Subject: kick-off, fire rescue multirotor drone

Rural and industrial fire crews need to get water onto small fires that they cannot reach by road. We will build an electric multirotor drone that takes off with a full tank, flies out by radio and sprays downward. Plan for 50 machines a year.

**Flight**
- Payload: 50 kg of water or foam mix, emptied within 3 minutes.
- 12 minutes in the air with the full load.
- Take-off mass no more than 165 kg.
- Full thrust at least 1.6 times take-off weight.
- Losing any one drive, or any one source of power, must still allow a controlled landing.
- Control and video over at least 8 km.

**Size**
- Ready to fly, it fits a circle of 4.2 m over the rotor tips.
- For transport it goes into a van bay 1.8 m long, 1.8 m wide and 1.6 m high. Two people make it ready by hand, without tools.

**On the ground**
- It stands on a 15 degree slope with a full tank.
- Blades stay at least 400 mm above the ground, clear of grass and hoses.
- Landings reach 2 g with the tank full.
- Nothing that the crew lifts on or off between flights weighs more than 15 kg.
- One action by a person beside the parked machine must cut all drive power.

**Environment**
- Smoke, dust, rain and spray from its own nozzles: IP54.

Layout, materials, processes and suppliers are open. Please come back with a design that our assembly shop can build in small lots, and say plainly where it falls short or still needs a test.

# The design

## What 50 kg of water asks for

**1. Working mass.** I budget 95 kg for the machine with batteries and an empty tank, so 145 kg at take-off. I size everything for 150 kg.

**2. Twelve rotors on six arms, in coaxial pairs.** Two layouts lose, each sized to the 4.2 m circle:
- Six single rotors could be 1.29 m across. If one stops, its opposite must throttle back too, and four rotors carry everything.
- Eight single rotors of 1.1 m have more disc area and need about 10% less ideal power. Their arms are 1.55 m long, though, and on the fold chosen below they would stand about 1.55 m high, with almost nothing to spare.

Pairs of 1,140 mm rotors at 1,300 mm radius span 3,740 mm, with 160 mm between neighbouring discs. If one drive stops, that arm and its opposite drop to 15 kgf each. The other eight rotors give 15 kgf each, against 12.5 in hover.

**3. Power.** A pair lifts 245 N on 1.02 m² of disc: 2.4 kW ideal, 14.6 kW for six. At 62% overall efficiency, hover takes 23.6 kW.

| Each rotor | Needs | Has |
|---|---|---|
| Hover, 2,000 rpm | about 8.3 N m (1.97 kW at 88% motor efficiency) | 9 N m rated |
| Full thrust, 2,700 rpm | about 15 N m | 17 N m peak |
| Thrust on the bearings | 221 N | two 6001 ball bearings, each good for about 1.2 kN axially |

Thrust rises with speed squared: (2,700/2,000)² = 1.8 times hover. The motors drive directly, so there is no reducer.

**4. Two packs in parallel.** Each is 66.6 V, 40 Ah and 13.2 kg. Together they hold 5.33 kWh. Hover draws 354 A, or 360 A with the pump running, and one pack gives 400 A, so either can bring the machine down while it holds 59 V; below that, hover takes more than 400 A. One big pack would weigh 26 kg and leave no reserve. To land with the usual fifth of the charge left, it needs three packs of 32 Ah, slimmer and deeper to stand in the same width, the third with its own plug and stop contact. Each weighs 10.6 kg, or 11.3 kg with its leads and plug; with 3 kg allowed for stiffer arms the machine comes to 154 kg, hover to 24.6 kW and the flight to 12.5 minutes.

## Arms that fold by hand

**5. Twin tubes.** Each arm has two 38.1 x 1.2 mm tubes in 6061, 80 mm apart. Rigidly tied, they have a second moment of area of 0.49 million mm⁴ in lift; a single 76 mm tube of equal mass has 0.20 million. The price is a softer arm in twist. All the tubes weigh 5 kg, so carbon would save about 2 kg. Aluminium can be clamped and pinned at the root, and I keep it.

At full thrust a pair pulls 441 N. At the outer root clamp that is 426 N m, or 5.3 kN in each tube. Across the pin holes this gives 43 MPa, plus about 20 MPa of local bending, against 240 MPa yield. At a hole's edge the 43 MPa roughly triples, so fatigue there has to be worked out with the stiffer tubes. The stays and the tip bridge tie the tubes less than rigidly. Even untied beyond the fold's spigots, each tube would see 221 N x 0.55 m = 122 N m, or about 100 MPa.

**6. Fold upward.** An arm reaches 709 mm beyond its fold. Folded down, it would hit the ground; folded sideways, it would hit the next fold, 655 mm away. So it swings up through 120 degrees and leans inward on a stop. The blades fold back along the arm.

The fold has a hinge pin above the tubes and a lock pin below, 152 mm apart. 441 N x 0.645 m = 284 N m puts 1.9 kN on each. A 10 mm pin in double shear sees 12 MPa. The leaf beside a spigot sees more: 1.9 kN x 36 mm on 14.4 x 12.7 mm, less the seat of the spigot's collar, is about 210 MPa, against nearly 500 MPa yield in 7075. The same lock pin holds the folded arm through a second pair of eyes. Pin and clip hang on lanyards.

**7. Nothing crosses the upper tube.** The arm's leads run inside it in one 18 mm conduit, which slides as the arm folds. Fold braces and spigots are therefore bonded, and the stays clamp from outside. The root screws pin only the tube walls.

## Hub, tank and balance

**8. A box for a hub.** Two 3 mm 6061 plates stand 126 mm apart on twelve root clamps. Six extruded panels close the sides. Two copper rings feed fifteen sockets, and every plug holds its own fuse. Two separate 5 V supplies, each from its own 12 V converter, feed the flight controller.

**9. Water ahead, batteries behind.** The full tank's centre lies 115 mm ahead of the hub's centre and the packs lie 279 mm behind it. With the pump in front, the loaded machine nearly balances. As the tank empties, the centre moves back about 60 mm, which the rotors trim.

**10. Tank.** Inside it measures 302 x 522 x 347 mm, or 55 litres before corners, and a sump adds about 3. That leaves air above 50 litres. Rotational moulding in HDPE suits a hollow part this big at 50 a year; it asks for generous radii and an even 4 mm wall. Tongues on the two trays enter grooves in its ends and hold it down.

**11. Spray.** The pump gives 20 l/min at 4 bar to two 10 l/min nozzles: 50 litres in 2.5 minutes. The valve springs shut without power.

**12. Landing frame.** Six legs stand directly under the arm roots, so lift passes down through them to the load. The skids are 564 mm apart. Even with all the mass at arm height, 600 mm, it would tip only at 25 degrees. The rear cross bar carries most: about 29 kg at 2 g makes 44 N m at its tapped hole, or 155 MPa against 240 MPa yield. That is why the bars have 3 mm walls.

## How the pieces are made

- **Laser-cut sheet:** hub plates, hatch, blade covers, copper rings; trays and battery clamp are also bent, in 5052.
- **Milled 7075:** root clamps, fold leaves, motor mounts, blade seats.
- **Milled 6061:** tube stays, controller clamps.
- **Turned:** spigots in 7075, lock pins in stainless 303.
- **Extruded 6063, sawn:** side panels, tip bridges.
- **Sawn 6061:** arm tubes, rails, spray bar; skids, bars and legs are then welded in a jig, with the screw holes drilled afterwards.
- **Printed PA12:** bus carrier, avionics cover.
- **Bought:** motors, controllers, balanced blade pairs, packs, pump, valve, nozzles, hoses, flight controller, 10 km radio, camera, plugs, bushes and fasteners.

## Order of assembly and service

1. Weld and coat the frame; fit rails and rivet nuts.
2. Fit the battery tray, slide in the tank with its suction hose, then set the pump tray against it. Slots take up the tank's length.
3. Fit pump, valve and delivery hose; test for leaks.
4. Build the hub floor with rings, board and panels, and lay it on the legs.
5. Screw down the inner arms, then pin on the outer arms.
6. Draw in the conduits and run each arm without blades, from a bench supply.
7. Fit the deck, bolt the feeds to the rings through the hatch opening, and close the hatch.
8. Fit blades and batteries; hover on a tether.

In the field, one wing nut frees both packs, which lift off their pegs and slide out to the rear. The hatch opens over the board and the rear fuses; the front ones need a reach under the deck.

## Check against the brief

| Target | Verdict |
|---|---|
| 50 kg payload | Tank holds it; lift to be tested |
| Empty in 3 min | 2.5 min by pump rating, but about a litre stays until the outlet has its inner pipe; to be tested |
| 12 min | 13.5 min calculated to flat packs, 10.8 min with a fifth in reserve: missed until there are three packs, then 12.5 min; 12 min need 60% overall efficiency, to be measured on one rotor pair first; to be flown |
| 165 kg | 145 kg budgeted, about 154 kg with three packs and stiffer arms; to be weighed, and the motors' heat tested, as hover then takes 8.5 of their 9 N m |
| Thrust 1.6 | 1.8 calculated; to be tested |
| One drive lost | About 10 N m per motor, above the continuous rating, so land at once; to be tested |
| One pack lost | 354 A of 400 A at 66.6 V, but too much for one pack below 59 V; 369 A of 640 A once there are three, which mends that; to be tested |
| 8 km radio | Rated 10 km; to be tested |
| 4.2 m circle | Met, 3.74 m |
| Van bay | Met, 1.60 m across of 1.8 m and 1.38 m high of 1.6 m |
| No tools | Met: pins, clips and blades move by hand. Without packs the machine still weighs 67 kg, too much for two to lift from the van: a ramp or trolley has to be added |
| 15 degree slope | Tips only beyond 25 degrees; the skids' grip is to be tested |
| Blades 400 mm up | Met, 447 mm at the lowest edge |
| 2 g landing | 155 MPa of 240 MPa in the worst bar, about 190 MPa with three packs, which put 36 kg on it; the welds, where 6061 loses about half its yield, are still to be worked out; to be tested |
| 15 kg lifts | Met, 13.9 kg with leads and plug, or 11.3 kg for each of three packs |
| One-action stop | Missed until there is a hand-held stop: the button opens both packs' output switches, but sits 1.8 m inside the rotor tips, out of reach from beside the machine even with the rotors still |
| IP54 | To be tested; the motors are open to the air, so their supplier must confirm coated windings, and the packs' supplier their sealing |

**Weak spots**
- I estimate the outer arm's twisting frequency at 30 Hz. Hover is 33 Hz, so the rotors must stay balanced. Hover also falls to 27 Hz as the tank empties, and two blades shake the arm twice a turn as well, from 54 Hz up. Stiffer tubes, inner and outer, must therefore bring the arm to about 42 Hz, which a rotor then meets only in bursts of 1.6 times hover thrust; their size and weight have to be worked out, and one arm tested.
- The nozzles hang 26 mm above the ground, and the cross bars 5 mm. Stony ground is a risk, so both must sit higher or get a guard.
- The filler neck is 70 mm below the hub floor, so a hose must enter at a slant from the front. A bent filling spout has to be supplied and tried.
- The tank has no drain; about a litre stays in it. The sump's floor needs a drain, and the outlet an inner pipe that reaches down to it.
- In flight the stop button is bridged, so that a broken lead cannot stop the motors. While the rotors turn, only the pilot's radio stops them. On the ground the crew needs a hand-held radio stop that opens every pack's output switch from outside the blades; its bridging in flight has to be tested. Still to be worked out are what feeds its receiver once the packs are off, so that they stay off, and how a lost link can stop the rotors on the ground but never in the air.
- Three packs in the present width are each about 96 mm wide and 230 mm deep, 40 mm deeper than now. They reach past the rails' ends and over the tray's rear screws, and bring the loaded machine's centre back about 14 mm. The middle one takes the place of the clamp's rod. Longer rails and tray, a new clamp, the balance and a place on the deck for the third plug have to be worked out.

The model that follows has none of this yet. The stiffer arms, the hand-held stop, the three packs, the drain and the cure for stony ground must be in it before release; until then, flights end at 10 minutes.

design.py (build123d, millimetres) builds the pieces and their assembly, and ends with product, the parts list, where each made piece names the folder of its shop programs. Its other words: bodies: what moves as one, the first standing still; joins: how the copies of a body hold; joints: a tree, each at 0 in the pose drawn; stops: copies that meet at the end of a range; cables: drawn only; order: each copy with the way it comes from, and how far; show: about six seconds of the product at work; bends: pressed aside as the other moves; carries: the load of its use; yearly: how many are made in a year; spec: the ratings, loads, sizes and flows of such a product; drives: what moves each axis; tools: tool points with their payload; balances: it walks, flies, swims or balances. Part 1 of 4:

FILE: design.py
import functools
import math

from build123d import *


# Layout. An arm's own frame has x outward, y to its left and z up from midway between its two tubes.
ARMS = 6
REACH = 1300  # centre to rotor axis
MID = 600  # floor to midway between the tubes
TUBE_Z = 40  # each tube's axis from midway
FOLD_R = 655  # centre to the fold
FOLD_RANGE = 120
ROTOR_ANGLES = ((119, 0), (114, 114), (127, 127), (157, 154), (74, 76), (102, 98))  # upper, lower
CONTROLLER_SIDES = (-1, 1, 1, -1, 1, 1)  # side of the upper controller; the lower one is opposite
SHEET = 3.04  # hub plates and trays
LEAD_IN = 0.4
CLEAR = {3: 3.4, 4: 4.5, 5: 5.5, 6: 6.6, 8: 9}  # clearance holes
TAP_DRILL = {3: 2.5, 4: 3.3, 5: 4.2, 6: 5, 12: 10.5, 16: 14.5}
PITCH = {3: 0.5, 4: 0.7, 5: 0.8, 6: 1, 8: 1.25, 12: 1.5, 16: 1.5}

TUBE_D, TUBE_WALL = 38.1, 1.2  # 1.5 inch
SEAT_D = 38.3  # bore of every clamp; the drawn tube is 38.23 at most
TUBE_START, TUBE_END = 188, 1324
POST_STATIONS, POST_W, FOLD_STAY = (36, 60), 9.5, 84  # from the fold: the brace's two posts, and the stay over the spigots' ends
BRACE_T, BRACE_H, BRACE_WINDOW, BRACE_PLAY = 9.53, 44, 28, 0.5
SLOT_L, SLOT_W, TRIM = 56, 22, 1.2  # the leads' way out of the upper tube
CONDUIT_D, CONDUIT_ENDS = 18, (110, 1120)  # round an arm's leads
RIB_GRIP, TIP_CAP = 0.3, (40, 26, 40)  # the tubes' plugs; the upper tube's nose: root, tip and length
SPIGOT_D, SPIGOT_BORE, SPIGOT_END, SPIGOT_MOUTH = 35.3, 31.75, 94, 1.5
COLLAR_D, COLLAR_T, COLLAR_SEAT_D, COLLAR_SEAT_T = 39, 2.5, 39.4, 3

# Fold: the upper pin is the hinge, the lower one the lock
LEAF_T, LEAF_W, LEAF_Z, LEAF_BORE = 12.7, 49.8, 62, 35.4
LEAF_WINDOW = (32, 28, 7)
PIN_Z, PIN_D, KNUCKLE_R, HEEL = 76, 10, 12, 5
STOP_FACE = (5, 10.5)  # along the outer leaf's shoulder
STOW_R, STOW_LOBE, STOW_HOLE = 21, 9, 10.5  # the eyes that take the lock pin when the arm is folded
TONGUE_W, FORK_GAP, FORK_R = 22, 24.2, 3.3
BUSH_D, BUSH_BORE, BUSH_L, BUSH_FLANGE, BUSH_WALL, BUSH_PRESS = 12, 10.04, 9, 18, 1, 0.04
SHOULDER_D, SHOULDER_L, SHOULDER_THREAD, SHOULDER_HEAD = 9.96, 50, 13, (16, 7)  # ISO 7379, 10 x 50
KNOB_D, KNOB_T, LOCK_D, LOCK_L, LOCK_NOSE, LOCK_TRAVEL = 24, 10, 9.96, 59, 1.5, 47
R_CLIP_D, R_CLIP_L, R_CLIP_HOLE, R_CLIP_AT, R_CLIP_TRAVEL = 2, 41, 2.5, 53, 30  # DIN 11024
LANYARD_D = 1.5

# Clamps on the tubes
ROOT_STATIONS = (205, 334)
ROOT_T, ROOT_W, ROOT_H, ROOT_WAIST, ROOT_WAIST_H, ROOT_SLIT = 16, 60, 126, 30, 38, 7.5
ROOT_SCREW_Y, ROOT_PINCH_Z, ROOT_THREAD, ROOT_PIN_HOLE = 24, 9, 14, 6.2
ROOT_SEAL, ROOT_SEAL_GRIP = (94, 8), 2  # foam behind each outer clamp: width and thickness, and how far tubes and plates press it in
STAY_R, STAY_T, STAY_RING, STAY_WAIST, STAY_SLIT = 945, 12.7, 45, 16, 4
ESC_R, ESC_SIZE, ESC_CLAMP_X = 1156, (140, 34, 64), 44
ESC_PLUG, ESC_POLES = (24, 14, 18), 12  # it passes the spigots and the slot
CLIP_T, CLIP_RING, CLIP_PAD, CLIP_LUG, CLIP_H, CLIP_SCREW_Z, CLIP_SLIT = 9.5, 44, 22, 7, 62, 26.5, 3.6
MOUNT_RING, MOUNT_L, MOUNT_FLARE, MOUNT_TOP, MOUNT_BASE = 48, 28, 34, 42, (68, 56, 6)
MOUNT_EAR, MOUNT_EAR_W, MOUNT_SLIT, MOUNT_PINCH, MOUNT_WINDOW = 37, 20, 2, (8, 30), (12, 27)
MOUNT_MOUTH = 44  # the countersink of the seat's lead-ins
MOUNT_MOUTH_X = MOUNT_L / 2 - LEAD_IN + (MOUNT_MOUTH - SEAT_D) / 2
MOTOR_HOLES = (52, 44)  # four M5 on a 68 mm circle, where a key passes the tube
MOTOR_PILOT, PILOT_PLAY = (34, 2), 0.2
BRIDGE_L, BRIDGE_W, BRIDGE_T, BRIDGE_CHEEK_H, BRIDGE_CHEEK_T = 96, 84, 3, 30, 4
LAMP_AT, LAMP_D, LAMP_H, LAMP_STUD = (34, 30), 20, 12, 8

# Motor
MOTOR_D, MOTOR_H, FOOT_D, FOOT_HUB_D, FOOT_HUB_H, FOOT_WEB = 122, 42, 116, 77, 9, 4
STATOR_D, STATOR_BORE, STATOR_Z, STATOR_H, SLOTS, SLOT_RING = 106, 40, 12, 18, 24, (39, 51)
MAGNET_BORE, MAGNET_D, POLES = 107, 114, 28
BEARING = (12, 28, 8)  # 6001-2RS
BEARING_Z = (4, 23)
BELL_PCD, BELL_SPIGOT, BELL_THREAD = 32, 10, 9

# Rotor
ROTOR_R = 570
PIVOT_R, PIVOT_D, PIVOT_FILLET, BLADE_RANGE = 42, 16, 1.524, 90
SEAT_T, SEAT_END_R, SEAT_PAD, SEAT_BORE, COVER_T = 8, 18, 48, BELL_SPIGOT + 0.03, 3.04
TANG_T, TANG_R, TANG_L, EYE_D, WASHER_D, WASHER_BORE, WASHER_T = 8, 17, 28, 16.1, 34, 19.5, 1
WAVE_ROOM = 0.8  # for the wave washer that sets a blade's friction
PAD_H = TANG_T + 2 * WASHER_T + WAVE_ROOM
BLADE_Z = TUBE_Z + MOUNT_TOP + MOTOR_H + SEAT_T + WASHER_T + TANG_T / 2
LEAD_EDGE, TRAIL_EDGE = 0.8, 0.6
# from the pivot, leading edge, trailing edge, twist, thickness, camber
BLADE_ROWS = ((12, 14, -14, 0, 7.6, 0), (24, 15, -15, 0, 7.6, 0), (40, 18, -20, 3.5, 7.4, 0), (65, 26, -33, 12, 7, 1.3), (100, 33, -45, 18.5, 6.4, 2.6), (150, 34, -46, 16.5, 5.8, 3.2), (215, 32, -42, 14.5, 5, 3.2),
              (290, 28, -37, 12.5, 4.4, 2.9), (365, 24, -32, 11, 3.8, 2.5), (430, 20, -28, 10, 3.2, 2), (480, 17, -25, 9.5, 2.8, 1.6), (510, 14, -23, 9, 2.4, 1.2), (ROTOR_R - PIVOT_R, 8, -22, 8.5, 2, 0.8))

HUB_R, HUB_CORNER = 365, 348
HUB_FLOOR, HUB_ROOF = MID - ROOT_H / 2, MID + ROOT_H / 2
DECK = HUB_ROOF + SHEET
PANEL_R, PANEL_W, PANEL_T, RIB_D, RIB_PITCH, RIB_PORT = 305, 250, 2.4, 10, 41, TAP_DRILL[5]
MINUS_RING, PLUS_RING, BUS_T = (84, 104), (112, 134), 3.04
CARRIER_R, CARRIER_T, CARRIER_BOSS, BOSS_D, PILOT_D = 138, 3, 13, 9, 2.7
CARRIER_SCREW_R, BOARD_POST = 70, 21
BUS_Z = HUB_FLOOR + CARRIER_BOSS
SOCKET_R, SOCKET_PINS, SOCKET_PIN_D, SOCKET_SIZE, PLUG_H = 108, 20, 5, (32, 14, 16), 26
SOCKET_ANGLES = [60 * k + side * 13 for k in range(ARMS) for side in (1, -1)] + [270, 210, 330]  # controllers, converters A and B, pump
FEED_ANGLES, RING_SCREW_ANGLES = (30, 150), (0, 120, 240)
LUG_W, LUG_T, LUG_REACH, LUG_H, LUG_BARREL = 16, 2.4, 15, 28, (10.6, 8.2, 15)  # for 35 mm2
CLINCH_D, CLINCH_H, CLINCH_SHANK, WAVE_T = 11, 4, (8.7, 0.9), 0.5  # M6
BOARD, BOARD_R, BOARD_HOLES, BOARD_HOLE = (120, 90, 1.6), 3, (110, 80), 3.2
BOARD_Y, BOARD_Z = 14, HUB_FLOOR + BOARD_POST
ARM_PLUGS = ((52, 0), (24, 36), (-24, 36), (-52, 0), (-24, -36), (24, -36))  # on the board
BOARD_PLUGS = {"controller": (0, -22), "supply a": (41, -33), "supply b": (-41, -33), "power a": (7, -9), "power b": (-7, -9), "payload": (48, -18), "radio": (-48, -18),
               "pack a": (46, 24), "pack b": (-46, 24), "stop": (-10, 25), "camera": (10, 25)}
LOOP_BEND = 3.2  # of the arms' leads, in diameters
GROMMET_HOLE, GROMMET_BORE, GROMMET_D, GROMMET_LIP = 30, 24, 34, 2
POWER_GLAND, SIGNAL_GLAND, GLAND_THREAD, GLAND_NUT = (20, 12, 24, 28), (12, 5, 15, 22), 8, 5  # thread, lead, flats and height
DECK_WAY, PUMP_WAY, PAYLOAD_WAY, CAMERA_WAY = (0, -72), (215, -110), (170, -115), (0, 250)
HATCH_Y, HATCH_WAY, HATCH, HATCH_EDGE, HATCH_PITCH = 47, (240, 142), (262, 164), 5, (84, 54)  # over the board and the rings
FOAM_T, FOAM_SET, FOAM_W = 3, 2, 6  # the gaskets of hatch and cover, free and squeezed
REAR_EDGE, DECK_TRIM = HUB_R * math.cos(math.radians(30)), (230, 5, 1.5)  # under the batteries' leads: length, reach and wall

# On the deck
COVER_W, COVER_Y, COVER_H, NOSE_W, NOSE_Y, NOSE_H, NOSE_R, COVER_WALL, COVER_R = 180, (-214, -40), 78, 166, -308, 24, 24, 2.5, 14
COVER_SCREWS, COVER_LUG, COVER_FOOT = [(side * x, y) for side in (-1, 1) for x, y in ((97, -80), (90, -250))], (14, 3), 9
PUCK_Y, PUCK_D, PUCK_H = -261, 90, 24
HELIX_AT, WHIP_AT, WHIP_TILT, STUB_AT, STOP_AT = (0, -80), (48, -80), 28, (0, -284), (-45, 42)
UNIT_HOLE = 12.2
AUTOPILOT_AT, AUTOPILOT = (0, -150), (56, 84, 24)
DAMPER, DAMPER_GRID = (10, 10), (40, 68)
EAR_L, EAR_T = 8, 3  # the small units' flanges
MODULE_X, MODULE_Y, MODULE = 60, -143, (40, 70, 20)
RADIO_AT, RADIO = (40, -252), (50, 60, 16)
INLET_AT, INLET, INLET_FLANGE, INLET_CUTOUT, INLET_SCREWS = (172, 70), (52, 34, 22), (78, 40, EAR_T), (44, 22), 66
PACK_PLUG, PACK_POLES, PLUG_GRIP = (48, 30, 44), 22, 0.05

# Landing frame, of stock inch tube
SKID_D, SKID_WALL, SKID_L, SKID_X = 28.575, 1.6, 1020, 282
SKID_Z = SKID_D / 2
LEG_D, LEG_WALL, LEG_FOOT_Y = 25.4, 1.6, 362
BAR_D, BAR_WALL, BAR_L, BAR_STATIONS = 19.05, 3, 560, (-392, -233, -30, 30, 300)
LEG_PAD_T, LEG_PAD_W, LEG_PAD_END, VENT_D = 4.76, 64, 12, 5
LEG_TOP = HUB_FLOOR - SHEET - LEG_PAD_T
RAIL, RAIL_WALL, RAIL_R, RAIL_X, RAIL_Y, RAIL_ACCESS = 50.8, 1.6, 3, 127, (-495, 400), 13
RAIL_Z = SKID_Z + BAR_D / 2
RAIL_TOP = RAIL_Z + RAIL
TRAY_TOP = RAIL_TOP + SHEET
PUMP_FIXINGS, PACK_FIXINGS, TRAY_SETTING = (-480, -410), (174, 387), 8  # the pump tray's slots take up the tank's length
RIVET_HOLE, RIVET_SINK, RIVET_BULB, RIVET_L, RIVET_THREAD = 7, 8, 9.4, 9.5, 5.5  # M5 rivet nuts as set

# Tank
TANK_W, TANK_Y, TANK_TOP, TANK_R, TANK_WALL = 310, (-380, 150), 430, 25, 4
GROOVE_Z, GROOVE_H, GROOVE_DEEP, TANK_EDGE = 148, 18, 12, 6  # the trays' tongues hold the tank down by it
SUMP_W, SUMP_Y, SUMP_WELL, SUMP_Z, SUMP_R = 200, (-330, 100), -90, (30, 48), 10
BEAD_Y, BEAD_R, BEAD_DEEP = (-160, 0), 30, 5
FRONT_PAD, FRONT_PAD_Z, FRONT_PAD_RAMP = (160, 115, 3), 285, 30  # the raised field on its front
NECK_Y, NECK_D, NECK_H, MOUTH_D = -272, 153, 34, 120
NECK_PITCH, NECK_TURNS, RIDGE, RIDGE_PLAY, RIDGE_START = 7, 1.4, (3.8, 1.4, 3.5), 1, 7  # S160 x 7 lid thread: root, crest, height
CAP_D, CAP_H, CAP_WALL, CAP_RIBS, CAP_DOME, GASKET_BORE, GASKET_T, GASKET_SQUEEZE = 168, 28, 3, 12, (112, 10), 130, 4, 1.2
CAP_BORE, CAP_Z = NECK_D + 2 * (RIDGE[2] + RIDGE_PLAY), TANK_TOP + NECK_H + GASKET_T - GASKET_SQUEEZE
BASKET_RIM, BASKET_H, BASKET_WALL = 128, 30, 1.5
OUTLET_Z, OUTLET_THREAD, TANK_HOLE, TANK_BOSS = 56, 14, 22, (28, 6, 8)  # the bosses' flange, height and spigot
SENSOR_Y, SENSOR_H, SENSOR_THREAD = -80, 13, 14
RUBBER_T, RUBBER_SET = 2, 1.6  # the rubber washers, free and squeezed

# Pump group
TRAY_W, TRAY_FRONT, RISER_W, RISER_GAP, LIP_W, LIP_H, BEND_R = 330, -550, 250, 0.5, 190, 16, 4
PUMP_Y, PUMP_AXIS, PUMP_PORT, PUMP_X = -458, 66, (-15, 38), (-12, 30, 80, 160)  # inlet face, end of volute, end of motor, outlet face
PUMP_SCREWS = [(x, y) for x in (45, 88) for y in (-30, 30)]
VOLUTE_D, PUMP_MOTOR_D, PUMP_HEAD = 128, 100, (90, 128)
VALVE_X, VALVE_D, VALVE_BALL, WATERWAY, VALVE_NUT = -48, 50, 26, 10, 6
HOSE_BORE, HOSE_D, ELBOW_R, HOSE_SLOT = 13, 19, 30, (30, 48)
BARB_HEX, BARB_HEX_H, BARB_L, BARB_THREAD, SEAL_T = 22, 7, 28, 12, 1.5
SPRAY_Y, SPRAY_BAR, SPRAY_L, SPRAY_AXIS, SPRAY_BORE = -528, (25.4, 31.75), 284, 20, TAP_DRILL[16]
SPRAY_SCREW_X, SPRAY_THREAD = 88, 8.2
NOZZLE_X, NOZZLE, NOZZLE_NECK, NOZZLE_THREAD = 122, (46, 50), (20, 3), 14
BOX_X, BOX, BOX_FLANGE = 208, (72, 170, 150), 6

# Batteries, behind the tank
PACK, PACK_GAP, PACK_Y, MAT_T = (145, 190, 290), 20, 279, 3
PACK_TRAY_W, PACK_WALL_H, CLAMP_W, CLAMP_LIP, ROD_L, ROD_END = 320, 40, 250, 24, 330, 10
CLAMP_SPAN = PACK[1] + 2
PEG_D, PEG_L, PEG_GRID = 16, 6, (PACK[0] + PACK_GAP, 120)
HANDLE, HANDLE_BAR, HANDLE_PLAY = (22, 150, 58), 18, 2
PACK_Z = TRAY_TOP + MAT_T
CLAMP_Z = PACK_Z + PACK[2] + MAT_T
CAMERA, CAMERA_SCREW_X = (80, 60, 40), 25

UP = (Align.CENTER, Align.CENTER, Align.MIN)
DOWN = (Align.CENTER, Align.CENTER, Align.MAX)
BOTH = (1, -1)


def polar(r, angle):
    return r * math.cos(math.radians(angle)), r * math.sin(math.radians(angle))


def bore(d, start, way, length):
    """A round hole or pin, from a point along a way."""
    return Solid.make_cylinder(d / 2, length, Plane(start, z_dir=way))


def turned(*points):
    """A half section (radius, z) for a revolve about z."""
    with BuildSketch(Plane.XZ) as half:
        Polygon(*points, align=None)
    return half.sketch


def mouths(part, d):
    """The round edges of that diameter."""
    return part.edges().filter_by(GeomType.CIRCLE).filter_by(lambda e: abs(e.radius - d / 2) < 1e-4)


def tangent(centre, r, point, side):
    """Where a line from the point touches the circle."""
    dx, dy = point[0] - centre[0], point[1] - centre[1]
    x, y = polar(r, math.degrees(math.atan2(dy, dx) + side * math.acos(r / math.hypot(dx, dy))))
    return centre[0] + x, centre[1] + y


# ---------------------------------------------------------------- arms

def arm_tube(length):
    """It starts at the fold's leaf and runs along x."""
    with BuildPart() as tube:
        with BuildSketch(Plane.YZ):
            Circle(TUBE_D / 2)
            Circle(TUBE_D / 2 - TUBE_WALL, mode=Mode.SUBTRACT)
        extrude(amount=length)
    return tube.part


INNER_L, OUTER_L = FOLD_R - LEAF_T - TUBE_START, TUBE_END - FOLD_R - LEAF_T
SLOT_X, ROOT_PINS = ESC_R - FOLD_R - LEAF_T, [FOLD_R - LEAF_T - r for r in ROOT_STATIONS]


def make_inner_tube():
    with BuildPart() as tube:
        add(arm_tube(INNER_L))
        with Locations(Plane.XZ), Locations(*[(x, 0) for x in ROOT_PINS]):
            Hole(ROOT_PIN_HOLE / 2)
    return tube.part


def make_lower_tube():
    return arm_tube(OUTER_L)


def make_upper_tube():
    with BuildPart() as tube:
        add(arm_tube(OUTER_L))
        with BuildSketch(), Locations((SLOT_X, 0)):
            SlotOverall(SLOT_L, SLOT_W)
        extrude(amount=-TUBE_D, mode=Mode.SUBTRACT)
    return tube.part


def make_edge_trim():
    with BuildPart() as trim:
        with BuildSketch():
            SlotOverall(SLOT_L + 2 * TRIM, SLOT_W + 2 * TRIM)
            SlotOverall(SLOT_L - 2 * TRIM, SLOT_W - 2 * TRIM, mode=Mode.SUBTRACT)
        extrude(amount=-TUBE_D)
        with BuildSketch(Plane.YZ):
            Circle(TUBE_D / 2 + TRIM)
            Circle(TUBE_D / 2 - TUBE_WALL - TRIM, mode=Mode.SUBTRACT)
        extrude(amount=SLOT_L, both=True, mode=Mode.INTERSECT)
        add(make_upper_tube().moved(Pos(-SLOT_X, 0, 0)), mode=Mode.SUBTRACT)
    return trim.part


def make_spigot():
    """Along z from the fold's face: the collar is seated in the leaf, the tube is bonded and clamped over the rest."""
    start = COLLAR_SEAT_T - COLLAR_T
    with BuildPart() as spigot:
        revolve(turned((SPIGOT_BORE / 2, start), (COLLAR_D / 2, start), (COLLAR_D / 2, COLLAR_SEAT_T), (SPIGOT_D / 2, COLLAR_SEAT_T), (SPIGOT_D / 2, SPIGOT_END), (SPIGOT_BORE / 2, SPIGOT_END)), Axis.Z)
        chamfer(mouths(spigot, SPIGOT_D).sort_by(Axis.Z)[-1], 2 * LEAD_IN)
        chamfer(mouths(spigot, SPIGOT_BORE).sort_by(Axis.Z)[0], SPIGOT_MOUTH)  # the conduit bends over it as the arm folds
    return spigot.part


BRACE_ENDS = (LEAF_T + BRACE_PLAY, FOLD_STAY - STAY_T / 2 - BRACE_PLAY)


def brace_outline():
    """x from the fold: two rails and the posts between them."""
    edges = [0, *[x + side * POST_W / 2 for x in POST_STATIONS for side in (-1, 1)], SPIGOT_END]
    with BuildSketch() as outline:
        with Locations((sum(BRACE_ENDS) / 2, 0)):
            Rectangle(BRACE_ENDS[1] - BRACE_ENDS[0], BRACE_H)
        for start, end in zip(edges[::2], edges[1::2]):
            with Locations(((start + end) / 2, 0)):
                RectangleRounded(end - start, BRACE_WINDOW, 3, mode=Mode.SUBTRACT)
    return outline.sketch


def make_fold_brace():
    """It is bonded between the tubes over their spigots, so that nothing crosses the leads' way."""
    with BuildPart() as brace:
        extrude(brace_outline(), BRACE_T)
        with Locations(Plane.YZ), Locations((TUBE_Z, BRACE_T / 2), (-TUBE_Z, BRACE_T / 2)):
            Hole(SEAT_D / 2)
    return brace.part


STOW_X, STOW_Z = -STOW_R * math.sin(math.radians(FOLD_RANGE / 2)), PIN_Z + STOW_R * math.cos(math.radians(FOLD_RANGE / 2))  # both leaves' eyes meet at the fold's stop


def leaf_outline(stop):
    """Seen along the pins; the plate lies at -x. The fork's knuckles carry the stop for the folded arm, and the upper ones the eye that locks it there."""
    pin, drop = (0, PIN_Z), PIN_Z - LEAF_Z
    heel, back = (HEEL, PIN_Z - KNUCKLE_R), (-LEAF_T, PIN_Z)
    foot, along = polar(drop, FOLD_RANGE - 90), polar(1, FOLD_RANGE)
    face = [(foot[0] + s * along[0], PIN_Z + foot[1] + s * along[1]) for s in STOP_FACE]
    crest = [tangent(pin, KNUCKLE_R, face[0], -1), *face, tangent(pin, KNUCKLE_R, face[1], 1)] if stop else []
    eye, root = (STOW_X, STOW_Z), (-LEAF_T, PIN_Z - KNUCKLE_R / 2)
    across, up = polar(KNUCKLE_R, 90 + FOLD_RANGE / 2 - math.degrees(math.acos((KNUCKLE_R - STOW_LOBE) / STOW_R)))
    crown = (across, PIN_Z + up)
    with BuildSketch() as outline:
        Polygon((-LEAF_T, 0), (0, 0), (0, heel[1]), heel, tangent(pin, KNUCKLE_R, heel, 1), *crest, tangent(pin, KNUCKLE_R, back, -1), back, align=None)
        with Locations(pin):
            Circle(KNUCKLE_R)
        mirror(about=Plane.XZ)
        Polygon(pin, crown, tangent(eye, STOW_LOBE, crown, 1), eye, tangent(eye, STOW_LOBE, root, -1), root, align=None)
        with Locations(eye):
            Circle(STOW_LOBE)
        fillet(outline.vertices().filter_by(lambda v: math.dist((v.X, v.Y), root) < 1e-4 or (stop and abs(v.X) < HEEL and v.Y > PIN_Z + KNUCKLE_R)), 10)
    return outline.sketch


def leaf(stop):
    with BuildPart() as plate:
        extrude(Plane.XZ * leaf_outline(stop), LEAF_W / 2, both=True)
        with Locations(Plane.YZ), Locations((0, TUBE_Z), (0, -TUBE_Z)):
            CounterBoreHole(LEAF_BORE / 2, COLLAR_SEAT_D / 2, COLLAR_SEAT_T)
        with BuildSketch(Plane.YZ):
            RectangleRounded(*LEAF_WINDOW)
        extrude(amount=-LEAF_T, mode=Mode.SUBTRACT)
        chamfer(mouths(plate, LEAF_BORE).group_by(Axis.X)[-1], LEAD_IN)
    return plate.part


def make_fork_leaf():
    with BuildPart() as fork:
        add(leaf(stop=True))
        with BuildSketch(Plane.YZ), Locations((0, LEAF_Z + LEAF_W / 2), (0, -LEAF_Z - LEAF_W / 2)):
            RectangleRounded(FORK_GAP, LEAF_W, FORK_R)
        extrude(amount=STOW_R + STOW_LOBE, both=True, mode=Mode.SUBTRACT)
        with Locations(Plane.XZ), Locations((0, PIN_Z), (0, -PIN_Z), (STOW_X, STOW_Z)):
            Hole(PIN_D / 2)
        ends = mouths(fork, PIN_D).group_by(Axis.Y)
        chamfer(ends[0] + ends[-1], LEAD_IN)
    return fork.part


def make_tongue_leaf():
    with BuildPart() as tongue:
        add(leaf(stop=False))
        with BuildSketch(Plane.YZ):
            with GridLocations(TONGUE_W + LEAF_W, 2 * LEAF_Z + LEAF_W, 2, 2):
                Rectangle(LEAF_W, LEAF_W)
            with GridLocations(TONGUE_W + 2 * FORK_R, 2 * LEAF_Z, 2, 2):
                Circle(FORK_R)  # corner relief
        extrude(amount=STOW_R + STOW_LOBE, both=True, mode=Mode.SUBTRACT)
        with Locations(Plane.XZ):
            with Locations((0, PIN_Z), (0, -PIN_Z)):
                Hole(BUSH_D / 2)
            with Locations((STOW_X, STOW_Z)):
                Hole(STOW_HOLE / 2)
    return tongue.part


def make_lock_pin():
    """The knob's underside is at z = 0; the clip's hole lies behind the fork's far knuckle, and the lanyard's in the knob."""
    with BuildPart() as pin:
        Cylinder(KNOB_D / 2, KNOB_T, align=UP)
        chamfer(mouths(pin, KNOB_D), 1)
        Cylinder(LOCK_D / 2, LOCK_L, align=DOWN)
        chamfer(pin.edges().sort_by(Axis.Z)[0], LOCK_NOSE)
        with Locations(*[Location((0, 0, z), (0, 90, 0)) for z in (-R_CLIP_AT, KNOB_T / 2)]):
            Hole(R_CLIP_HOLE / 2)
    return pin.part


def twin_bores(slit):
    """Both tubes' seats and the slit between them."""
    with BuildSketch() as seats:
        with Locations((0, TUBE_Z), (0, -TUBE_Z)):
            Circle(SEAT_D / 2)
        Rectangle(slit, 2 * TUBE_Z)
    return seats.sketch


def lead_ins(thickness, *heights):
    """The chamfers at both mouths of the tube seats in a clamp."""
    r = SEAT_D / 2
    return [Solid.make_cone(r + LEAD_IN, r - LEAD_IN, 2 * LEAD_IN, Plane((end * thickness / 2, 0, z), z_dir=(-end, 0, 0))) for end in BOTH for z in heights]


def make_root_clamp():
    """Two screws draw its slit shut; a short M6 screw from each side pins a tube's wall, and leaves its bore free."""
    with BuildPart() as clamp:
        with BuildSketch(Plane.YZ):
            RectangleRounded(ROOT_W, ROOT_H, 2)
            with Locations((ROOT_W / 2 + ROOT_WAIST / 2, 0), (-ROOT_W / 2 - ROOT_WAIST / 2, 0)):
                RectangleRounded(ROOT_W, ROOT_WAIST_H, 5, mode=Mode.SUBTRACT)
            add(twin_bores(ROOT_SLIT), mode=Mode.SUBTRACT)
        extrude(amount=ROOT_T / 2, both=True)
        add(lead_ins(ROOT_T, TUBE_Z, -TUBE_Z), mode=Mode.SUBTRACT)
        for side in BOTH:
            add(bore(CLEAR[5], (0, 0, side * ROOT_PINCH_Z), (0, 1, 0), ROOT_W), mode=Mode.SUBTRACT)
            add(bore(5, (0, 0, side * ROOT_PINCH_Z), (0, -1, 0), ROOT_W), mode=Mode.SUBTRACT)
            add(bore(6, (0, ROOT_W / 2, side * TUBE_Z), (0, -1, 0), ROOT_W), mode=Mode.SUBTRACT)
            for end in BOTH:
                add(bore(5, (0, side * ROOT_SCREW_Y, end * ROOT_H / 2), (0, 0, -end), ROOT_THREAD), mode=Mode.SUBTRACT)
                add(bore(TAP_DRILL[5], (0, side * ROOT_SCREW_Y, end * ROOT_H / 2), (0, 0, -end), ROOT_THREAD + 3), mode=Mode.SUBTRACT)
    return clamp.part


def make_root_seal():
    """It closes the hub's corner: its sides lie on the panels' ends, and the plates press its top and foot"""
    with BuildPart() as seal:
        with BuildSketch():
            Rectangle(ROOT_H + 2 * ROOT_SEAL_GRIP, ROOT_SEAL[0])
            with GridLocations(2 * TUBE_Z, 0, 2, 1):
                Circle(TUBE_D / 2 - ROOT_SEAL_GRIP, mode=Mode.SUBTRACT)
        extrude(amount=ROOT_SEAL[1])
    return seal.part


def make_tube_stay():
    with BuildPart() as stay:
        with BuildSketch(Plane.YZ) as outline:
            with Locations((0, TUBE_Z), (0, -TUBE_Z)):
                Circle(STAY_RING / 2)
            Rectangle(STAY_WAIST, 2 * TUBE_Z)
            fillet(outline.vertices().filter_by(lambda v: abs(abs(v.X) - STAY_WAIST / 2) < 1e-4), 5)
            add(twin_bores(STAY_SLIT), mode=Mode.SUBTRACT)
        extrude(amount=STAY_T / 2, both=True)
        add(lead_ins(STAY_T, TUBE_Z, -TUBE_Z), mode=Mode.SUBTRACT)
        add(bore(CLEAR[4], (0, 0, 0), (0, 1, 0), STAY_WAIST), mode=Mode.SUBTRACT)
        add(bore(4, (0, 0, 0), (0, -1, 0), STAY_WAIST), mode=Mode.SUBTRACT)
    return stay.part


def make_controller_clamp():
    """The controller lies on the pad at +y; its upper screw also draws the slit shut."""
    with BuildPart() as clamp:
        with BuildSketch(Plane.YZ) as outline:
            Circle(CLIP_RING / 2)
            with Locations(((CLIP_PAD - CLIP_LUG) / 2, 0)):
                RectangleRounded(CLIP_PAD + CLIP_LUG, CLIP_H, 1)
            fillet(outline.vertices().filter_by(lambda v: abs(v.X + CLIP_LUG) < 1e-4 and abs(v.Y) < CLIP_RING / 2), 1.8)
            Circle(SEAT_D / 2, mode=Mode.SUBTRACT)
            Rectangle(CLIP_SLIT, CLIP_H, align=(Align.CENTER, Align.MIN), mode=Mode.SUBTRACT)
        extrude(amount=CLIP_T / 2, both=True)
        add(lead_ins(CLIP_T, 0), mode=Mode.SUBTRACT)
        with Locations(Plane.XZ), Locations((0, CLIP_SCREW_Z), (0, -CLIP_SCREW_Z)):
            Hole(CLEAR[4] / 2)
    return clamp.part


def mount_end_outline():
    """Seen along the tube: the ring, the flare to the motor's seat and the ears."""
    corner = (MOUNT_BASE[1] / 2, MOUNT_TOP - MOUNT_BASE[2])
    touch = tangent((0, 0), MOUNT_RING / 2, corner, -1)
    with BuildSketch() as outline:
        Polygon((0, -MOUNT_EAR), (MOUNT_EAR_W / 2, -MOUNT_EAR), (MOUNT_EAR_W / 2, touch[1]), touch, corner, (corner[0], MOUNT_TOP), (0, MOUNT_TOP), align=None)
        mirror(about=Plane.YZ)
        Circle(MOUNT_RING / 2)
        fillet(outline.vertices().filter_by(lambda v: abs(abs(v.X) - MOUNT_EAR_W / 2) < 1e-4 and -MOUNT_EAR + 1 < v.Y < -MOUNT_RING / 4), 6.5)
    return outline.sketch


def mount_side_outline():
    under = MOUNT_TOP - MOUNT_BASE[2]
    with BuildSketch() as outline:
        Polygon((0, -MOUNT_EAR), (MOUNT_L / 2, -MOUNT_EAR), (MOUNT_L / 2, 0), (MOUNT_FLARE / 2, under), (MOUNT_BASE[0] / 2, under), (MOUNT_BASE[0] / 2, MOUNT_TOP), (0, MOUNT_TOP), align=None)
        fillet(outline.vertices().filter_by(lambda v: abs(v.X - MOUNT_FLARE / 2) < 1e-4), 5)
        mirror(about=Plane.YZ)
    return outline.sketch


def make_motor_mount():
    """The tube's axis is x; the motor stands on the face at +z."""
    with BuildPart() as mount:
        extrude(Plane.YZ * mount_end_outline(), MOUNT_BASE[0], both=True)
        extrude(Plane.XZ * mount_side_outline(), MOUNT_BASE[1], both=True, mode=Mode.INTERSECT)
        with Locations(Plane.YZ):
            Hole(SEAT_D / 2)
        for end in BOTH:
            add(Solid.make_cone(MOUNT_MOUTH / 2, SEAT_D / 2, (MOUNT_MOUTH - SEAT_D) / 2, Plane((end * MOUNT_MOUTH_X, 0, 0), z_dir=(-end, 0, 0))), mode=Mode.SUBTRACT)
        Box(MOUNT_BASE[0], MOUNT_SLIT, MOUNT_EAR, align=DOWN, mode=Mode.SUBTRACT)
        with Locations((0, 0, MOUNT_TOP)):
            Hole(MOTOR_PILOT[0] / 2, MOTOR_PILOT[1])
        with Locations(Plane.XZ), Locations((0, MOUNT_WINDOW[1])):
            Hole(MOUNT_WINDOW[0] / 2)
        with Locations((0, 0, MOUNT_TOP)), GridLocations(*MOTOR_HOLES, 2, 2):
            Hole(CLEAR[5] / 2, MOUNT_BASE[2] + 1)
        for side in BOTH:
            add(bore(CLEAR[5], (side * MOUNT_PINCH[0], 0, -MOUNT_PINCH[1]), (0, 1, 0), MOUNT_EAR_W), mode=Mode.SUBTRACT)
            add(bore(5, (side * MOUNT_PINCH[0], 0, -MOUNT_PINCH[1]), (0, -1, 0), MOUNT_EAR_W), mode=Mode.SUBTRACT)
    return mount.part


def bridge_section():
    with BuildSketch() as section:
        Rectangle(BRIDGE_W, BRIDGE_T)
        with Locations(((MOUNT_EAR_W + BRIDGE_CHEEK_T) / 2, 0)):
            Rectangle(BRIDGE_CHEEK_T, BRIDGE_CHEEK_H)
        fillet(section.vertices(), 0.8)
    return section.sketch


def make_tip_bridge():
    """Its cheek ties the two motor mounts together; its shelf carries the lamps."""
    with BuildPart() as bridge:
        extrude(Plane.YZ * bridge_section(), BRIDGE_L / 2, both=True)
        with Locations(Plane.XZ), GridLocations(2 * MOUNT_PINCH[0], 2 * (TUBE_Z - MOUNT_PINCH[1]), 2, 2):
            Hole(CLEAR[5] / 2)
        with Locations(*[(LAMP_AT[0], side * LAMP_AT[1]) for side in BOTH]):
            Hole(CLEAR[6] / 2)
    return bridge.part


def make_lamp():
    with BuildPart() as lamp:
        Cylinder(LAMP_D / 2, LAMP_H, align=UP)
        fillet(lamp.edges().sort_by(Axis.Z)[-1], 5)
        Cylinder(3, LAMP_STUD, align=DOWN)
    return lamp.part


ESC_SOCKET = Plane((-ESC_SIZE[0] / 2, ESC_SIZE[1] / 2, 0), x_dir=(0, 1, 0), z_dir=(-1, 0, 0))


def make_speed_controller():
    """Its back, with four M4 holes, is at y = 0; the socket for supply and signal is in the end toward the hub."""
    length, deep, high = ESC_SIZE
    with BuildPart() as esc:
        Box(length, deep, high, align=(Align.CENTER, Align.MIN, Align.CENTER))
        fillet(esc.edges().filter_by(Axis.X).group_by(Axis.Y)[-1], 5)
        with Locations((12, deep, 0)), Locations(*[(0, 0, z) for z in range(-21, 22, 7)]):
            Box(length - 50, 8, 3, mode=Mode.SUBTRACT)  # cooling fins
        with Locations((-length / 2 + 12, deep, 0)):
            Box(1.5, 2, high, mode=Mode.SUBTRACT)  # the end cap's seam
        with Locations(Plane.XZ), GridLocations(2 * ESC_CLAMP_X, 2 * CLIP_SCREW_Z, 2, 2):
            Hole(2, 8)
        extrude(ESC_SOCKET * keyed(ESC_PLUG[0] - 3, ESC_PLUG[1] - 3), -10, mode=Mode.SUBTRACT)
    return esc.part


def make_controller_plug():
    return power_plug(*ESC_PLUG)


# ---------------------------------------------------------------- motor: one bought unit, z from its seat

def make_motor_foot():
    low, top = BEARING_Z[0] + BEARING[2], BEARING_Z[1] + BEARING[2]
    seat, rim = BEARING[1] / 2, FOOT_D / 2
    pilot, pilot_h = (MOTOR_PILOT[0] - PILOT_PLAY) / 2, MOTOR_PILOT[1] - PILOT_PLAY
    with BuildPart() as foot:
        revolve(turned((seat, -pilot_h), (pilot - LEAD_IN, -pilot_h), (pilot, LEAD_IN - pilot_h), (pilot, 0), (rim, 0), (rim, FOOT_WEB + 2), (rim - 2, FOOT_WEB + 2), (rim - 2, FOOT_WEB), (FOOT_HUB_D / 2, FOOT_WEB), (FOOT_HUB_D / 2, FOOT_HUB_H), (STATOR_BORE / 2 + 2, FOOT_HUB_H), (STATOR_BORE / 2 + 2, STATOR_Z),
                       (STATOR_BORE / 2, STATOR_Z), (STATOR_BORE / 2, top), (seat, top), (seat, BEARING_Z[1]), (seat - 2, BEARING_Z[1]), (seat - 2, low), (seat, low)), Axis.Z)
        with GridLocations(*MOTOR_HOLES, 2, 2):
            Hole(2.5)
        with PolarLocations(47, 2):
            Box(12, 34, 3 * FOOT_WEB, mode=Mode.SUBTRACT)  # air inlets
    return foot.part


def stator_slots():
    with BuildSketch(Plane.XY.offset(STATOR_Z)) as slots:
        with PolarLocations(sum(SLOT_RING) / 2, SLOTS):
            Rectangle(SLOT_RING[1] - SLOT_RING[0] - 2, 6)
    return slots.sketch


def make_motor_stator():
    with BuildPart() as stator:
        with BuildSketch(Plane.XY.offset(STATOR_Z)):
            Circle(STATOR_D / 2)
            Circle(STATOR_BORE / 2, mode=Mode.SUBTRACT)
            with PolarLocations(29, 6):
                RegularPolygon(6, 4, mode=Mode.SUBTRACT)
        extrude(amount=STATOR_H)
        extrude(stator_slots(), STATOR_H, mode=Mode.SUBTRACT)
    return stator.part


def make_motor_winding():
    inner, outer = SLOT_RING
    with BuildPart() as winding:
        extrude(stator_slots(), STATOR_H)
        for z, way in ((STATOR_Z, -1), (STATOR_Z + STATOR_H, 1)):
            revolve(turned((inner, z), (outer + 1, z), (outer + 1, z + way * 5), (inner, z + way * 5)), Axis.Z)
    return winding.part


def make_motor_magnets():
    with BuildPart() as magnets:
        with BuildSketch(Plane.XY.offset(STATOR_Z)):
            Circle(MAGNET_D / 2)
            RegularPolygon(MAGNET_BORE / 2, POLES, major_radius=False, mode=Mode.SUBTRACT)
        extrude(amount=STATOR_H)
    return magnets.part


def make_motor_bell():
    """With its shaft and the collar that retains it."""
    shaft, top, rim = BEARING[0] / 2, BEARING_Z[1] + BEARING[2], MOTOR_D / 2
    with BuildPart() as bell:
        revolve(turned((0, 1), (shaft + 2, 1), (shaft + 2, BEARING_Z[0]), (shaft, BEARING_Z[0]), (shaft, top), (shaft + 2, top), (shaft + 2, top + 1.5), (22, top + 1.5), (26, MOTOR_H - 4), (MAGNET_D / 2, MOTOR_H - 6), (MAGNET_D / 2, FOOT_HUB_H),
                       (rim, FOOT_HUB_H), (rim, MOTOR_H - 6), (rim - 3, MOTOR_H - 3), (38, MOTOR_H), (BELL_SPIGOT / 2, MOTOR_H), (BELL_SPIGOT / 2, MOTOR_H + 3), (0, MOTOR_H + 3)), Axis.Z)
        with Locations((0, 0, MOTOR_H)):
            with PolarLocations(BELL_PCD / 2, 4, 45):
                Hole(2, BELL_THREAD)
            with PolarLocations(46, 8, 22.5):
                Box(12, 20, 16, mode=Mode.SUBTRACT)  # air outlets
    return bell.part


def make_bearing_outer():
    with BuildPart() as ring:
        Cylinder(BEARING[1] / 2, BEARING[2], align=UP)
        Hole(8.6)
    return ring.part


def make_bearing_inner():
    with BuildPart() as ring:
        Cylinder(8.55, BEARING[2], align=UP)
        Hole(BEARING[0] / 2)
    return ring.part


# ---------------------------------------------------------------- rotor

def yoke_outline():
    corner = (SEAT_PAD / 2, SEAT_PAD / 2)
    touch = tangent((PIVOT_R, 0), SEAT_END_R, corner, -1)
    with BuildSketch() as outline:
        Polygon((0, 0), (PIVOT_R, 0), touch, corner, (0, corner[1]), align=None)
        mirror(about=Plane.XZ)
        with Locations((PIVOT_R, 0)):
            Circle(SEAT_END_R)
        mirror(about=Plane.YZ)
    return outline.sketch


def make_blade_seat():
    """It sits on the bell's spigot. The blades turn on its posts, and stop against the pad's flanks; the cover is screwed tight on posts and pad."""
    with BuildPart() as seat:
        extrude(yoke_outline(), SEAT_T)
        with BuildSketch(Plane.XY.offset(SEAT_T)):
            Rectangle(SEAT_PAD, SEAT_PAD)
        extrude(amount=PAD_H)
        with Locations((PIVOT_R, 0, SEAT_T), (-PIVOT_R, 0, SEAT_T)):
            Cylinder(PIVOT_D / 2, PAD_H, align=UP)
        fillet(mouths(seat, PIVOT_D).group_by(Axis.Z)[0], PIVOT_FILLET)
        chamfer(mouths(seat, PIVOT_D).group_by(Axis.Z)[-1], LEAD_IN)
        Hole(SEAT_BORE / 2)
        chamfer(mouths(seat, SEAT_BORE).sort_by(Axis.Z)[0], LEAD_IN)
        with PolarLocations(BELL_PCD / 2, 4, 45):
            Hole(CLEAR[4] / 2)
        with Locations((PIVOT_R, 0), (-PIVOT_R, 0)):
            Hole(3)  # M6
    return seat.part


def make_blade_cover():
    with BuildPart() as cover:
        extrude(yoke_outline(), COVER_T)
        Hole(6)
        with PolarLocations(BELL_PCD / 2, 4, 45):
            Hole(CLEAR[4] / 2)
        with Locations((PIVOT_R, 0), (-PIVOT_R, 0)):
            Hole(CLEAR[6] / 2)
    return cover.part


def make_blade_washer():
    with BuildPart() as washer:
        Cylinder(WASHER_D / 2, WASHER_T, align=UP)
        Hole(WASHER_BORE / 2)
    return washer.part


def aerofoil(row, side, hand):
    """Points from the leading to the trailing edge: side 1 is the upper face, -1 the lower, 0 the mean line."""
    x, lead, trail, twist, thick, camber = row
    points = []
    for u in (0, 0.06, 0.18, 0.35, 0.55, 0.78, 1):
        y, edge = lead + (trail - lead) * u, LEAD_EDGE + (TRAIL_EDGE - LEAD_EDGE) * u
        depth = edge + (thick - edge) * math.sin(math.pi * u ** 0.65) ** 0.8 if 0 < u < 1 else edge
        points.append(Vector(x, hand * y, y * math.tan(math.radians(twist)) + 4 * camber * u * (1 - u) + side * depth / 2))
    return points


def blade_section(row, hand):
    upper, lower = aerofoil(row, 1, hand), aerofoil(row, -1, hand)
    return Face(Wire([Edge.make_spline(upper), Edge.make_line(upper[-1], lower[-1]), Edge.make_spline(lower[::-1]), Edge.make_line(lower[0], upper[0])]))


def blade(hand):
    """Along x from its pivot; hand 1 turns anticlockwise seen from above. Its tang is solid laminate round a bonded steel bush, which is drawn as one with it"""
    flank = (TANG_L, PIVOT_R - SEAT_PAD / 2 + (TANG_L - SEAT_PAD / 2) / TANG_L)
    touch = tangent((0, 0), TANG_R, flank, 1)
    with BuildPart() as part:
        loft([blade_section(row, hand) for row in BLADE_ROWS])
        with BuildSketch() as tang:
            Polygon((touch[0], -touch[1]), (flank[0], -flank[1]), flank, touch, align=None)
            Circle(TANG_R)
        extrude(tang.sketch, TANG_T / 2, both=True)
        Hole(EYE_D / 2)
        chamfer(mouths(part, EYE_D), LEAD_IN)
    return part.part


def make_ccw_blade():
    return blade(1)


def make_cw_blade():
    return blade(-1)


# ---------------------------------------------------------------- hub

def around(points):
    """Those points of the first arm's sector, in all six."""
    return [(x * c - y * s, x * s + y * c) for c, s in (polar(1, 60 * k) for k in range(ARMS)) for x, y in points]


ROOT_HOLES = around([(r, side * ROOT_SCREW_Y) for r in ROOT_STATIONS for side in BOTH])
PANEL_HOLES = [(y, -x) for x, y in around([(PANEL_R, side * 2 * RIB_PITCH) for side in BOTH])]
CARRIER_HOLES = [polar(CARRIER_SCREW_R, a) for a in range(0, 360, 90)]
MODULE_SCREWS = [(side * MODULE_X, MODULE_Y + end * (MODULE[1] + EAR_L) / 2) for side in BOTH for end in BOTH]
RADIO_SCREWS = [(RADIO_AT[0], RADIO_AT[1] + end * (RADIO[1] + EAR_L) / 2) for end in BOTH]
HATCH_HOLES = [(side * (HATCH[0] / 2 - HATCH_EDGE), k * HATCH_PITCH[1]) for side in BOTH for k in (-1, 0, 1)] + [(k * HATCH_PITCH[0], side * (HATCH[1] / 2 - HATCH_EDGE)) for side in BOTH for k in (-1, 0, 1)]
HATCH_SCREWS = [(x, HATCH_Y + y) for x, y in HATCH_HOLES]
DAMPER_HOLES = [(AUTOPILOT_AT[0] + a * DAMPER_GRID[0] / 2, AUTOPILOT_AT[1] + b * DAMPER_GRID[1] / 2) for a in BOTH for b in BOTH]
INLET_HOLES = [(side * INLET_AT[0] + end * INLET_SCREWS / 2, INLET_AT[1]) for side in BOTH for end in BOTH]
DECK_THREADS = INLET_HOLES + MODULE_SCREWS + RADIO_SCREWS + HATCH_SCREWS + COVER_SCREWS + DAMPER_HOLES


def hub_outline():
    with BuildSketch() as outline:
        RegularPolygon(HUB_R, ARMS)
        RegularPolygon(HUB_CORNER, ARMS, major_radius=False, rotation=30, mode=Mode.INTERSECT)
        fillet(outline.vertices(), 10)
        with Locations(*ROOT_HOLES, *PANEL_HOLES):
            Circle(CLEAR[5] / 2, mode=Mode.SUBTRACT)
    return outline.sketch


def make_bottom_plate():
    with BuildPart() as plate:
        extrude(hub_outline(), SHEET)
        with Locations(*CARRIER_HOLES):
            Hole(2)
        with Locations(PUMP_WAY):
            Hole(POWER_GLAND[0] / 2 + 0.25)
        with Locations(PAYLOAD_WAY, CAMERA_WAY):
            Hole(SIGNAL_GLAND[0] / 2 + 0.25)
        with Locations(STUB_AT):
            Hole(CLEAR[6] / 2)
    return plate.part


def make_top_plate():
    with BuildPart() as plate:
        extrude(hub_outline(), SHEET)
        with Locations(DECK_WAY):
            Hole(GROMMET_HOLE / 2)
        with Locations(*DECK_THREADS):
            Hole(1.5)  # M3
        with BuildSketch():
            with Locations(*[(side * INLET_AT[0], INLET_AT[1]) for side in BOTH]):
                RectangleRounded(*INLET_CUTOUT, 3)
            with Locations((0, HATCH_Y)):
                RectangleRounded(*HATCH_WAY, 15)
        extrude(amount=SHEET, mode=Mode.SUBTRACT)
    return plate.part


def hatch_outline():
    with BuildSketch() as outline:
        RectangleRounded(*HATCH, 15)
        with Locations(*HATCH_HOLES):
            Circle(CLEAR[3] / 2, mode=Mode.SUBTRACT)
    return outline.sketch


def make_service_hatch():
    with BuildPart() as hatch:
        extrude(hatch_outline(), SHEET)
    return hatch.part


def make_hatch_gasket():
    with BuildPart() as gasket:
        with BuildSketch():
            add(hatch_outline())
            RectangleRounded(*HATCH_WAY, 15, mode=Mode.SUBTRACT)
        extrude(amount=FOAM_T)
    return gasket.part


def make_deck_trim():
    """The deck's edge is at y = 0; both lips pinch it."""
    length, reach, wall = DECK_TRIM
    with BuildPart() as trim:
        with BuildSketch(Plane.YZ):
            with Locations(((wall - reach) / 2, 0)):
                RectangleRounded(reach + wall, SHEET + 2 * wall, 1)
            Rectangle(reach, SHEET - RIB_GRIP, align=(Align.MAX, Align.CENTER), mode=Mode.SUBTRACT)
        extrude(amount=length / 2, both=True)
    return trim.part


def panel_section():
    with BuildSketch() as section:
        RectangleRounded(PANEL_W, PANEL_T, 0.8)
        with GridLocations(RIB_PITCH, 0, 5, 1):
            Circle(RIB_D / 2)
            Circle(RIB_PORT / 2, mode=Mode.SUBTRACT)
    return section.sketch


def make_side_panel():
    with BuildPart() as panel:
        extrude(panel_section(), ROOT_H / 2, both=True)
        with GridLocations(4 * RIB_PITCH, 0, 2, 1), Locations((0, 0, ROOT_H / 2), (0, 0, -ROOT_H / 2)):
            Hole(2.5, ROOT_THREAD)  # M5
    return panel.part


def feeds(radii, pole):
    """Where the lugs of both packs' leads lie on a ring: the origin on the screw, x toward the barrel."""
    return [Rot(0, 0, a) * Pos(sum(radii) / 2, 0) * Rot(0, 0, 90 * side * pole) * Pos(-LUG_REACH / 2, 0) for side, a in zip(BOTH, FEED_ANGLES)]


def bus_ring(radii, pole):
    with BuildPart() as ring:
        with BuildSketch():
            Circle(radii[1])
            Circle(radii[0], mode=Mode.SUBTRACT)
            with Locations(*[polar(SOCKET_R + pole * SOCKET_PINS / 2, a) for a in SOCKET_ANGLES]):
                Circle(SOCKET_PIN_D / 2 + 0.1, mode=Mode.SUBTRACT)
            with Locations(*feeds(radii, pole)):
                Circle(CLINCH_SHANK[0] / 2, mode=Mode.SUBTRACT)
            with Locations(*[polar(sum(radii) / 2, a) for a in RING_SCREW_ANGLES]):
                Circle(2, mode=Mode.SUBTRACT)
        extrude(amount=BUS_T)
    return ring.part


def make_plus_ring():
    return bus_ring(PLUS_RING, 1)


def make_minus_ring():
    return bus_ring(MINUS_RING, -1)


def make_feed_lug():
    outside, inside, deep = LUG_BARREL
    with BuildPart() as lug:
        with BuildSketch():
            with Locations((LUG_REACH / 2, 0)):
                SlotCenterToCenter(LUG_REACH, LUG_W)
            Circle(3.2, mode=Mode.SUBTRACT)
        extrude(amount=LUG_T)
        with Locations((LUG_REACH, 0, LUG_H)):
            Cylinder(outside / 2, LUG_H, align=DOWN)
            Hole(inside / 2, deep)
    return lug.part


RING_SCREWS = [polar(sum(radii) / 2, a) for radii in (PLUS_RING, MINUS_RING) for a in RING_SCREW_ANGLES]
BOARD_SCREWS = [(a * BOARD_HOLES[0] / 2, b * BOARD_HOLES[1] / 2) for a in (1, 0, -1) for b in BOTH]
BOARD_POSTS = [(x, BOARD_Y + y) for x, y in BOARD_SCREWS]


def make_bus_carrier():
    """It keeps both rings and the board off the conducting plate"""
    with BuildPart() as carrier:
        Cylinder(CARRIER_R, CARRIER_T, align=UP)
        with Locations((0, BOARD_Y)):
            Hole(BOARD_HOLES[1] / 2 - BOSS_D)
        with PolarLocations((MINUS_RING[0] + CARRIER_R) / 2 - 1, ARMS):
            Box(CARRIER_R - MINUS_RING[0], 4, CARRIER_BOSS, align=UP)  # ribs under the rings
        with Locations(*RING_SCREWS, *CARRIER_HOLES):
            Cylinder(BOSS_D / 2, CARRIER_BOSS, align=UP)
        with Locations(*BOARD_POSTS):
            Cylinder(BOSS_D / 2 - 1, BOARD_POST, align=UP)
        with Locations(*[(x, y, CARRIER_BOSS) for x, y in RING_SCREWS]):
            Hole(PILOT_D / 2, CARRIER_BOSS - 2)
        with Locations(*[(x, y, BOARD_POST) for x, y in BOARD_POSTS]):
            Hole(1.1, CARRIER_BOSS)
        with Locations(*CARRIER_HOLES):
            Hole(PILOT_D / 2)
    return carrier.part


def make_hub_board():
    with BuildPart() as board:
        with BuildSketch():
            RectangleRounded(*BOARD[:2], BOARD_R)
            with Locations(*BOARD_SCREWS):
                Circle(BOARD_HOLE / 2, mode=Mode.SUBTRACT)
        extrude(amount=BOARD[2])
    return board.part


def keyed(length, width):
    """The outline of a polarised plug."""
    with BuildSketch() as outline:
        Rectangle(length, width)
        chamfer(outline.vertices().group_by(Axis.X)[0], width / 4)
    return outline.sketch

def make_bus_socket():
    with BuildPart() as socket:
        extrude(keyed(*SOCKET_SIZE[:2]), SOCKET_SIZE[2])
        extrude(Plane.XY.offset(SOCKET_SIZE[2]) * keyed(SOCKET_SIZE[0] - 3, SOCKET_SIZE[1] - 3), -10, mode=Mode.SUBTRACT)
        with GridLocations(SOCKET_PINS, 0, 2, 1):
            Cylinder(SOCKET_PIN_D / 2, BUS_T + 1, align=DOWN)
    return socket.part


def power_plug(length, width, high):
    with BuildPart() as plug:
        extrude(keyed(length, width), high)
        extrude(keyed(length - 3 + PLUG_GRIP, width - 3 + PLUG_GRIP), -9)
    return plug.part


def make_bus_plug():
    """Its hood holds the branch's fuse, between the plus pin and the lead."""
    with BuildPart() as plug:
        add(power_plug(*SOCKET_SIZE[:2], PLUG_H))
        with Locations((SOCKET_PINS / 2 - 2, 0, PLUG_H / 2)):
            Box(SOCKET_SIZE[1], SOCKET_SIZE[1] + 2, PLUG_H - 6)  # the fuse's lids
    return plug.part


def make_pack_inlet():
    with BuildPart() as inlet:
        with BuildSketch():
            RectangleRounded(*INLET_FLANGE[:2], 5)
            with GridLocations(INLET_SCREWS, 0, 2, 1):
                Circle(CLEAR[3] / 2, mode=Mode.SUBTRACT)
        extrude(amount=INLET_FLANGE[2])
        with BuildSketch():
            RectangleRounded(*INLET[:2], 4)
        extrude(amount=INLET[2])
        with BuildSketch():
            RectangleRounded(INLET_CUTOUT[0] - 1, INLET_CUTOUT[1] - 1, 3)
        extrude(amount=-12)
        extrude(Plane.XY.offset(INLET[2]) * keyed(PACK_PLUG[0] - 4, PACK_PLUG[1] - 4), -18, mode=Mode.SUBTRACT)
    return inlet.part


def make_pack_plug():
    with BuildPart() as plug:
        with BuildSketch():
            RectangleRounded(*PACK_PLUG[:2], 6)
        extrude(amount=PACK_PLUG[2])
        with Locations(*[(0, side * PACK_PLUG[1] / 2, z) for side in BOTH for z in (12, 20, 28)]):
            Box(PACK_PLUG[0] - 16, 2, 3, mode=Mode.SUBTRACT)  # grip
        extrude(keyed(PACK_PLUG[0] - 4 + PLUG_GRIP, PACK_PLUG[1] - 4 + PLUG_GRIP), -17)
    return plug.part


def make_grommet():
    inner, hole, outer = GROMMET_BORE / 2, GROMMET_HOLE / 2, GROMMET_D / 2
    with BuildPart() as grommet:
        revolve(turned((inner, -GROMMET_LIP), (outer, -GROMMET_LIP), (outer, 0), (hole, 0), (hole, SHEET), (outer, SHEET), (outer, SHEET + GROMMET_LIP), (inner, SHEET + GROMMET_LIP)), Axis.Z)
    return grommet.part


def cable_gland(d, lead, flats, high):
    """Its face is at z = 0; the domed nut squeezes a seal on the lead."""
    with BuildPart() as gland:
        revolve(turned((0, -GLAND_THREAD), (d / 2, -GLAND_THREAD), (d / 2, high / 3), (flats / 2, high / 3), (flats / 2, high - 5), (d / 2 - 1, high), (0, high)), Axis.Z)
        with BuildSketch(Plane.XY, Plane.XY.offset(high / 3)):
            RegularPolygon(flats / 2 + 0.05, 6, major_radius=False)
        extrude(amount=high / 5)
        Hole(lead / 2)
    return gland.part


# ---------------------------------------------------------------- on the deck

COVER_STEPS = ((COVER_W, *COVER_Y, COVER_R, COVER_H), (NOSE_W, NOSE_Y, COVER_Y[0] + 2 * NOSE_R, NOSE_R, NOSE_H))  # the nose's corners pass inside the panel's screws


def cover_plan(step, wall):
    width, front, back, corner, _ = step
    with BuildSketch() as plan, Locations((0, (front + back) / 2)):
        RectangleRounded(width - 2 * wall, back - front - 2 * wall, corner - wall)
    return plan.sketch


def cover_body(wall):
    """The cover's outside, or the room in it."""
    with BuildPart() as body:
        for step in COVER_STEPS:
            with BuildPart() as block:
                extrude(cover_plan(step, wall), step[-1] - wall)
                fillet(block.edges().group_by(Axis.Z)[-1], 5 - wall)
    return body.part


def make_avionics_cover():
    """Its rim presses the gasket until the feet under its lugs meet the deck."""
    with BuildPart() as cover:
        add(cover_body(0))
        split(bisect_by=Plane.XY.offset(FOAM_SET))
        with BuildSketch(Plane.XY.offset(FOAM_SET)), Locations(*[(x - math.copysign(COVER_LUG[0] / 2, x), y) for x, y in COVER_SCREWS]):
            SlotCenterToCenter(COVER_LUG[0], COVER_LUG[0])
        extrude(amount=COVER_LUG[1])
        add(cover_body(COVER_WALL), mode=Mode.SUBTRACT)
        with Locations(*COVER_SCREWS):
            Cylinder(COVER_FOOT / 2, FOAM_SET, align=UP)
            Hole(CLEAR[3] / 2)
        with Locations((0, PUCK_Y), HELIX_AT, WHIP_AT):
            Hole(UNIT_HOLE / 2)
        add(bore(16.2, (STOP_AT[0], COVER_Y[1], STOP_AT[1]), (0, -1, 0), 2 * COVER_WALL), mode=Mode.SUBTRACT)
    return cover.part


def make_cover_gasket():
    with BuildPart() as gasket:
        with BuildSketch():
            add([cover_plan(step, (COVER_WALL - FOAM_W) / 2) for step in COVER_STEPS])
            add([cover_plan(step, (COVER_WALL + FOAM_W) / 2) for step in COVER_STEPS], mode=Mode.SUBTRACT)
        extrude(amount=FOAM_T)
    return gasket.part


def stud():
    """The hollow M12 stud of an aerial."""
    return bore(12, (0, 0, 0), (0, 0, -1), 8)


def make_compass_puck():
    with BuildPart() as puck:
        Cylinder(PUCK_D / 2, PUCK_H, align=UP)
        fillet(puck.edges().sort_by(Axis.Z)[-1], PUCK_H - 6)
        add(stud())
    return puck.part


def make_helix_aerial():
    with BuildPart() as aerial:
        revolve(turned((0, 0), (16, 0), (16, 14), (13, 18), (12, 56), (0, 56)), Axis.Z)
        fillet(aerial.edges().filter_by(GeomType.CIRCLE).sort_by(Axis.Z)[-1], 8)
        add(stud())
    return aerial.part
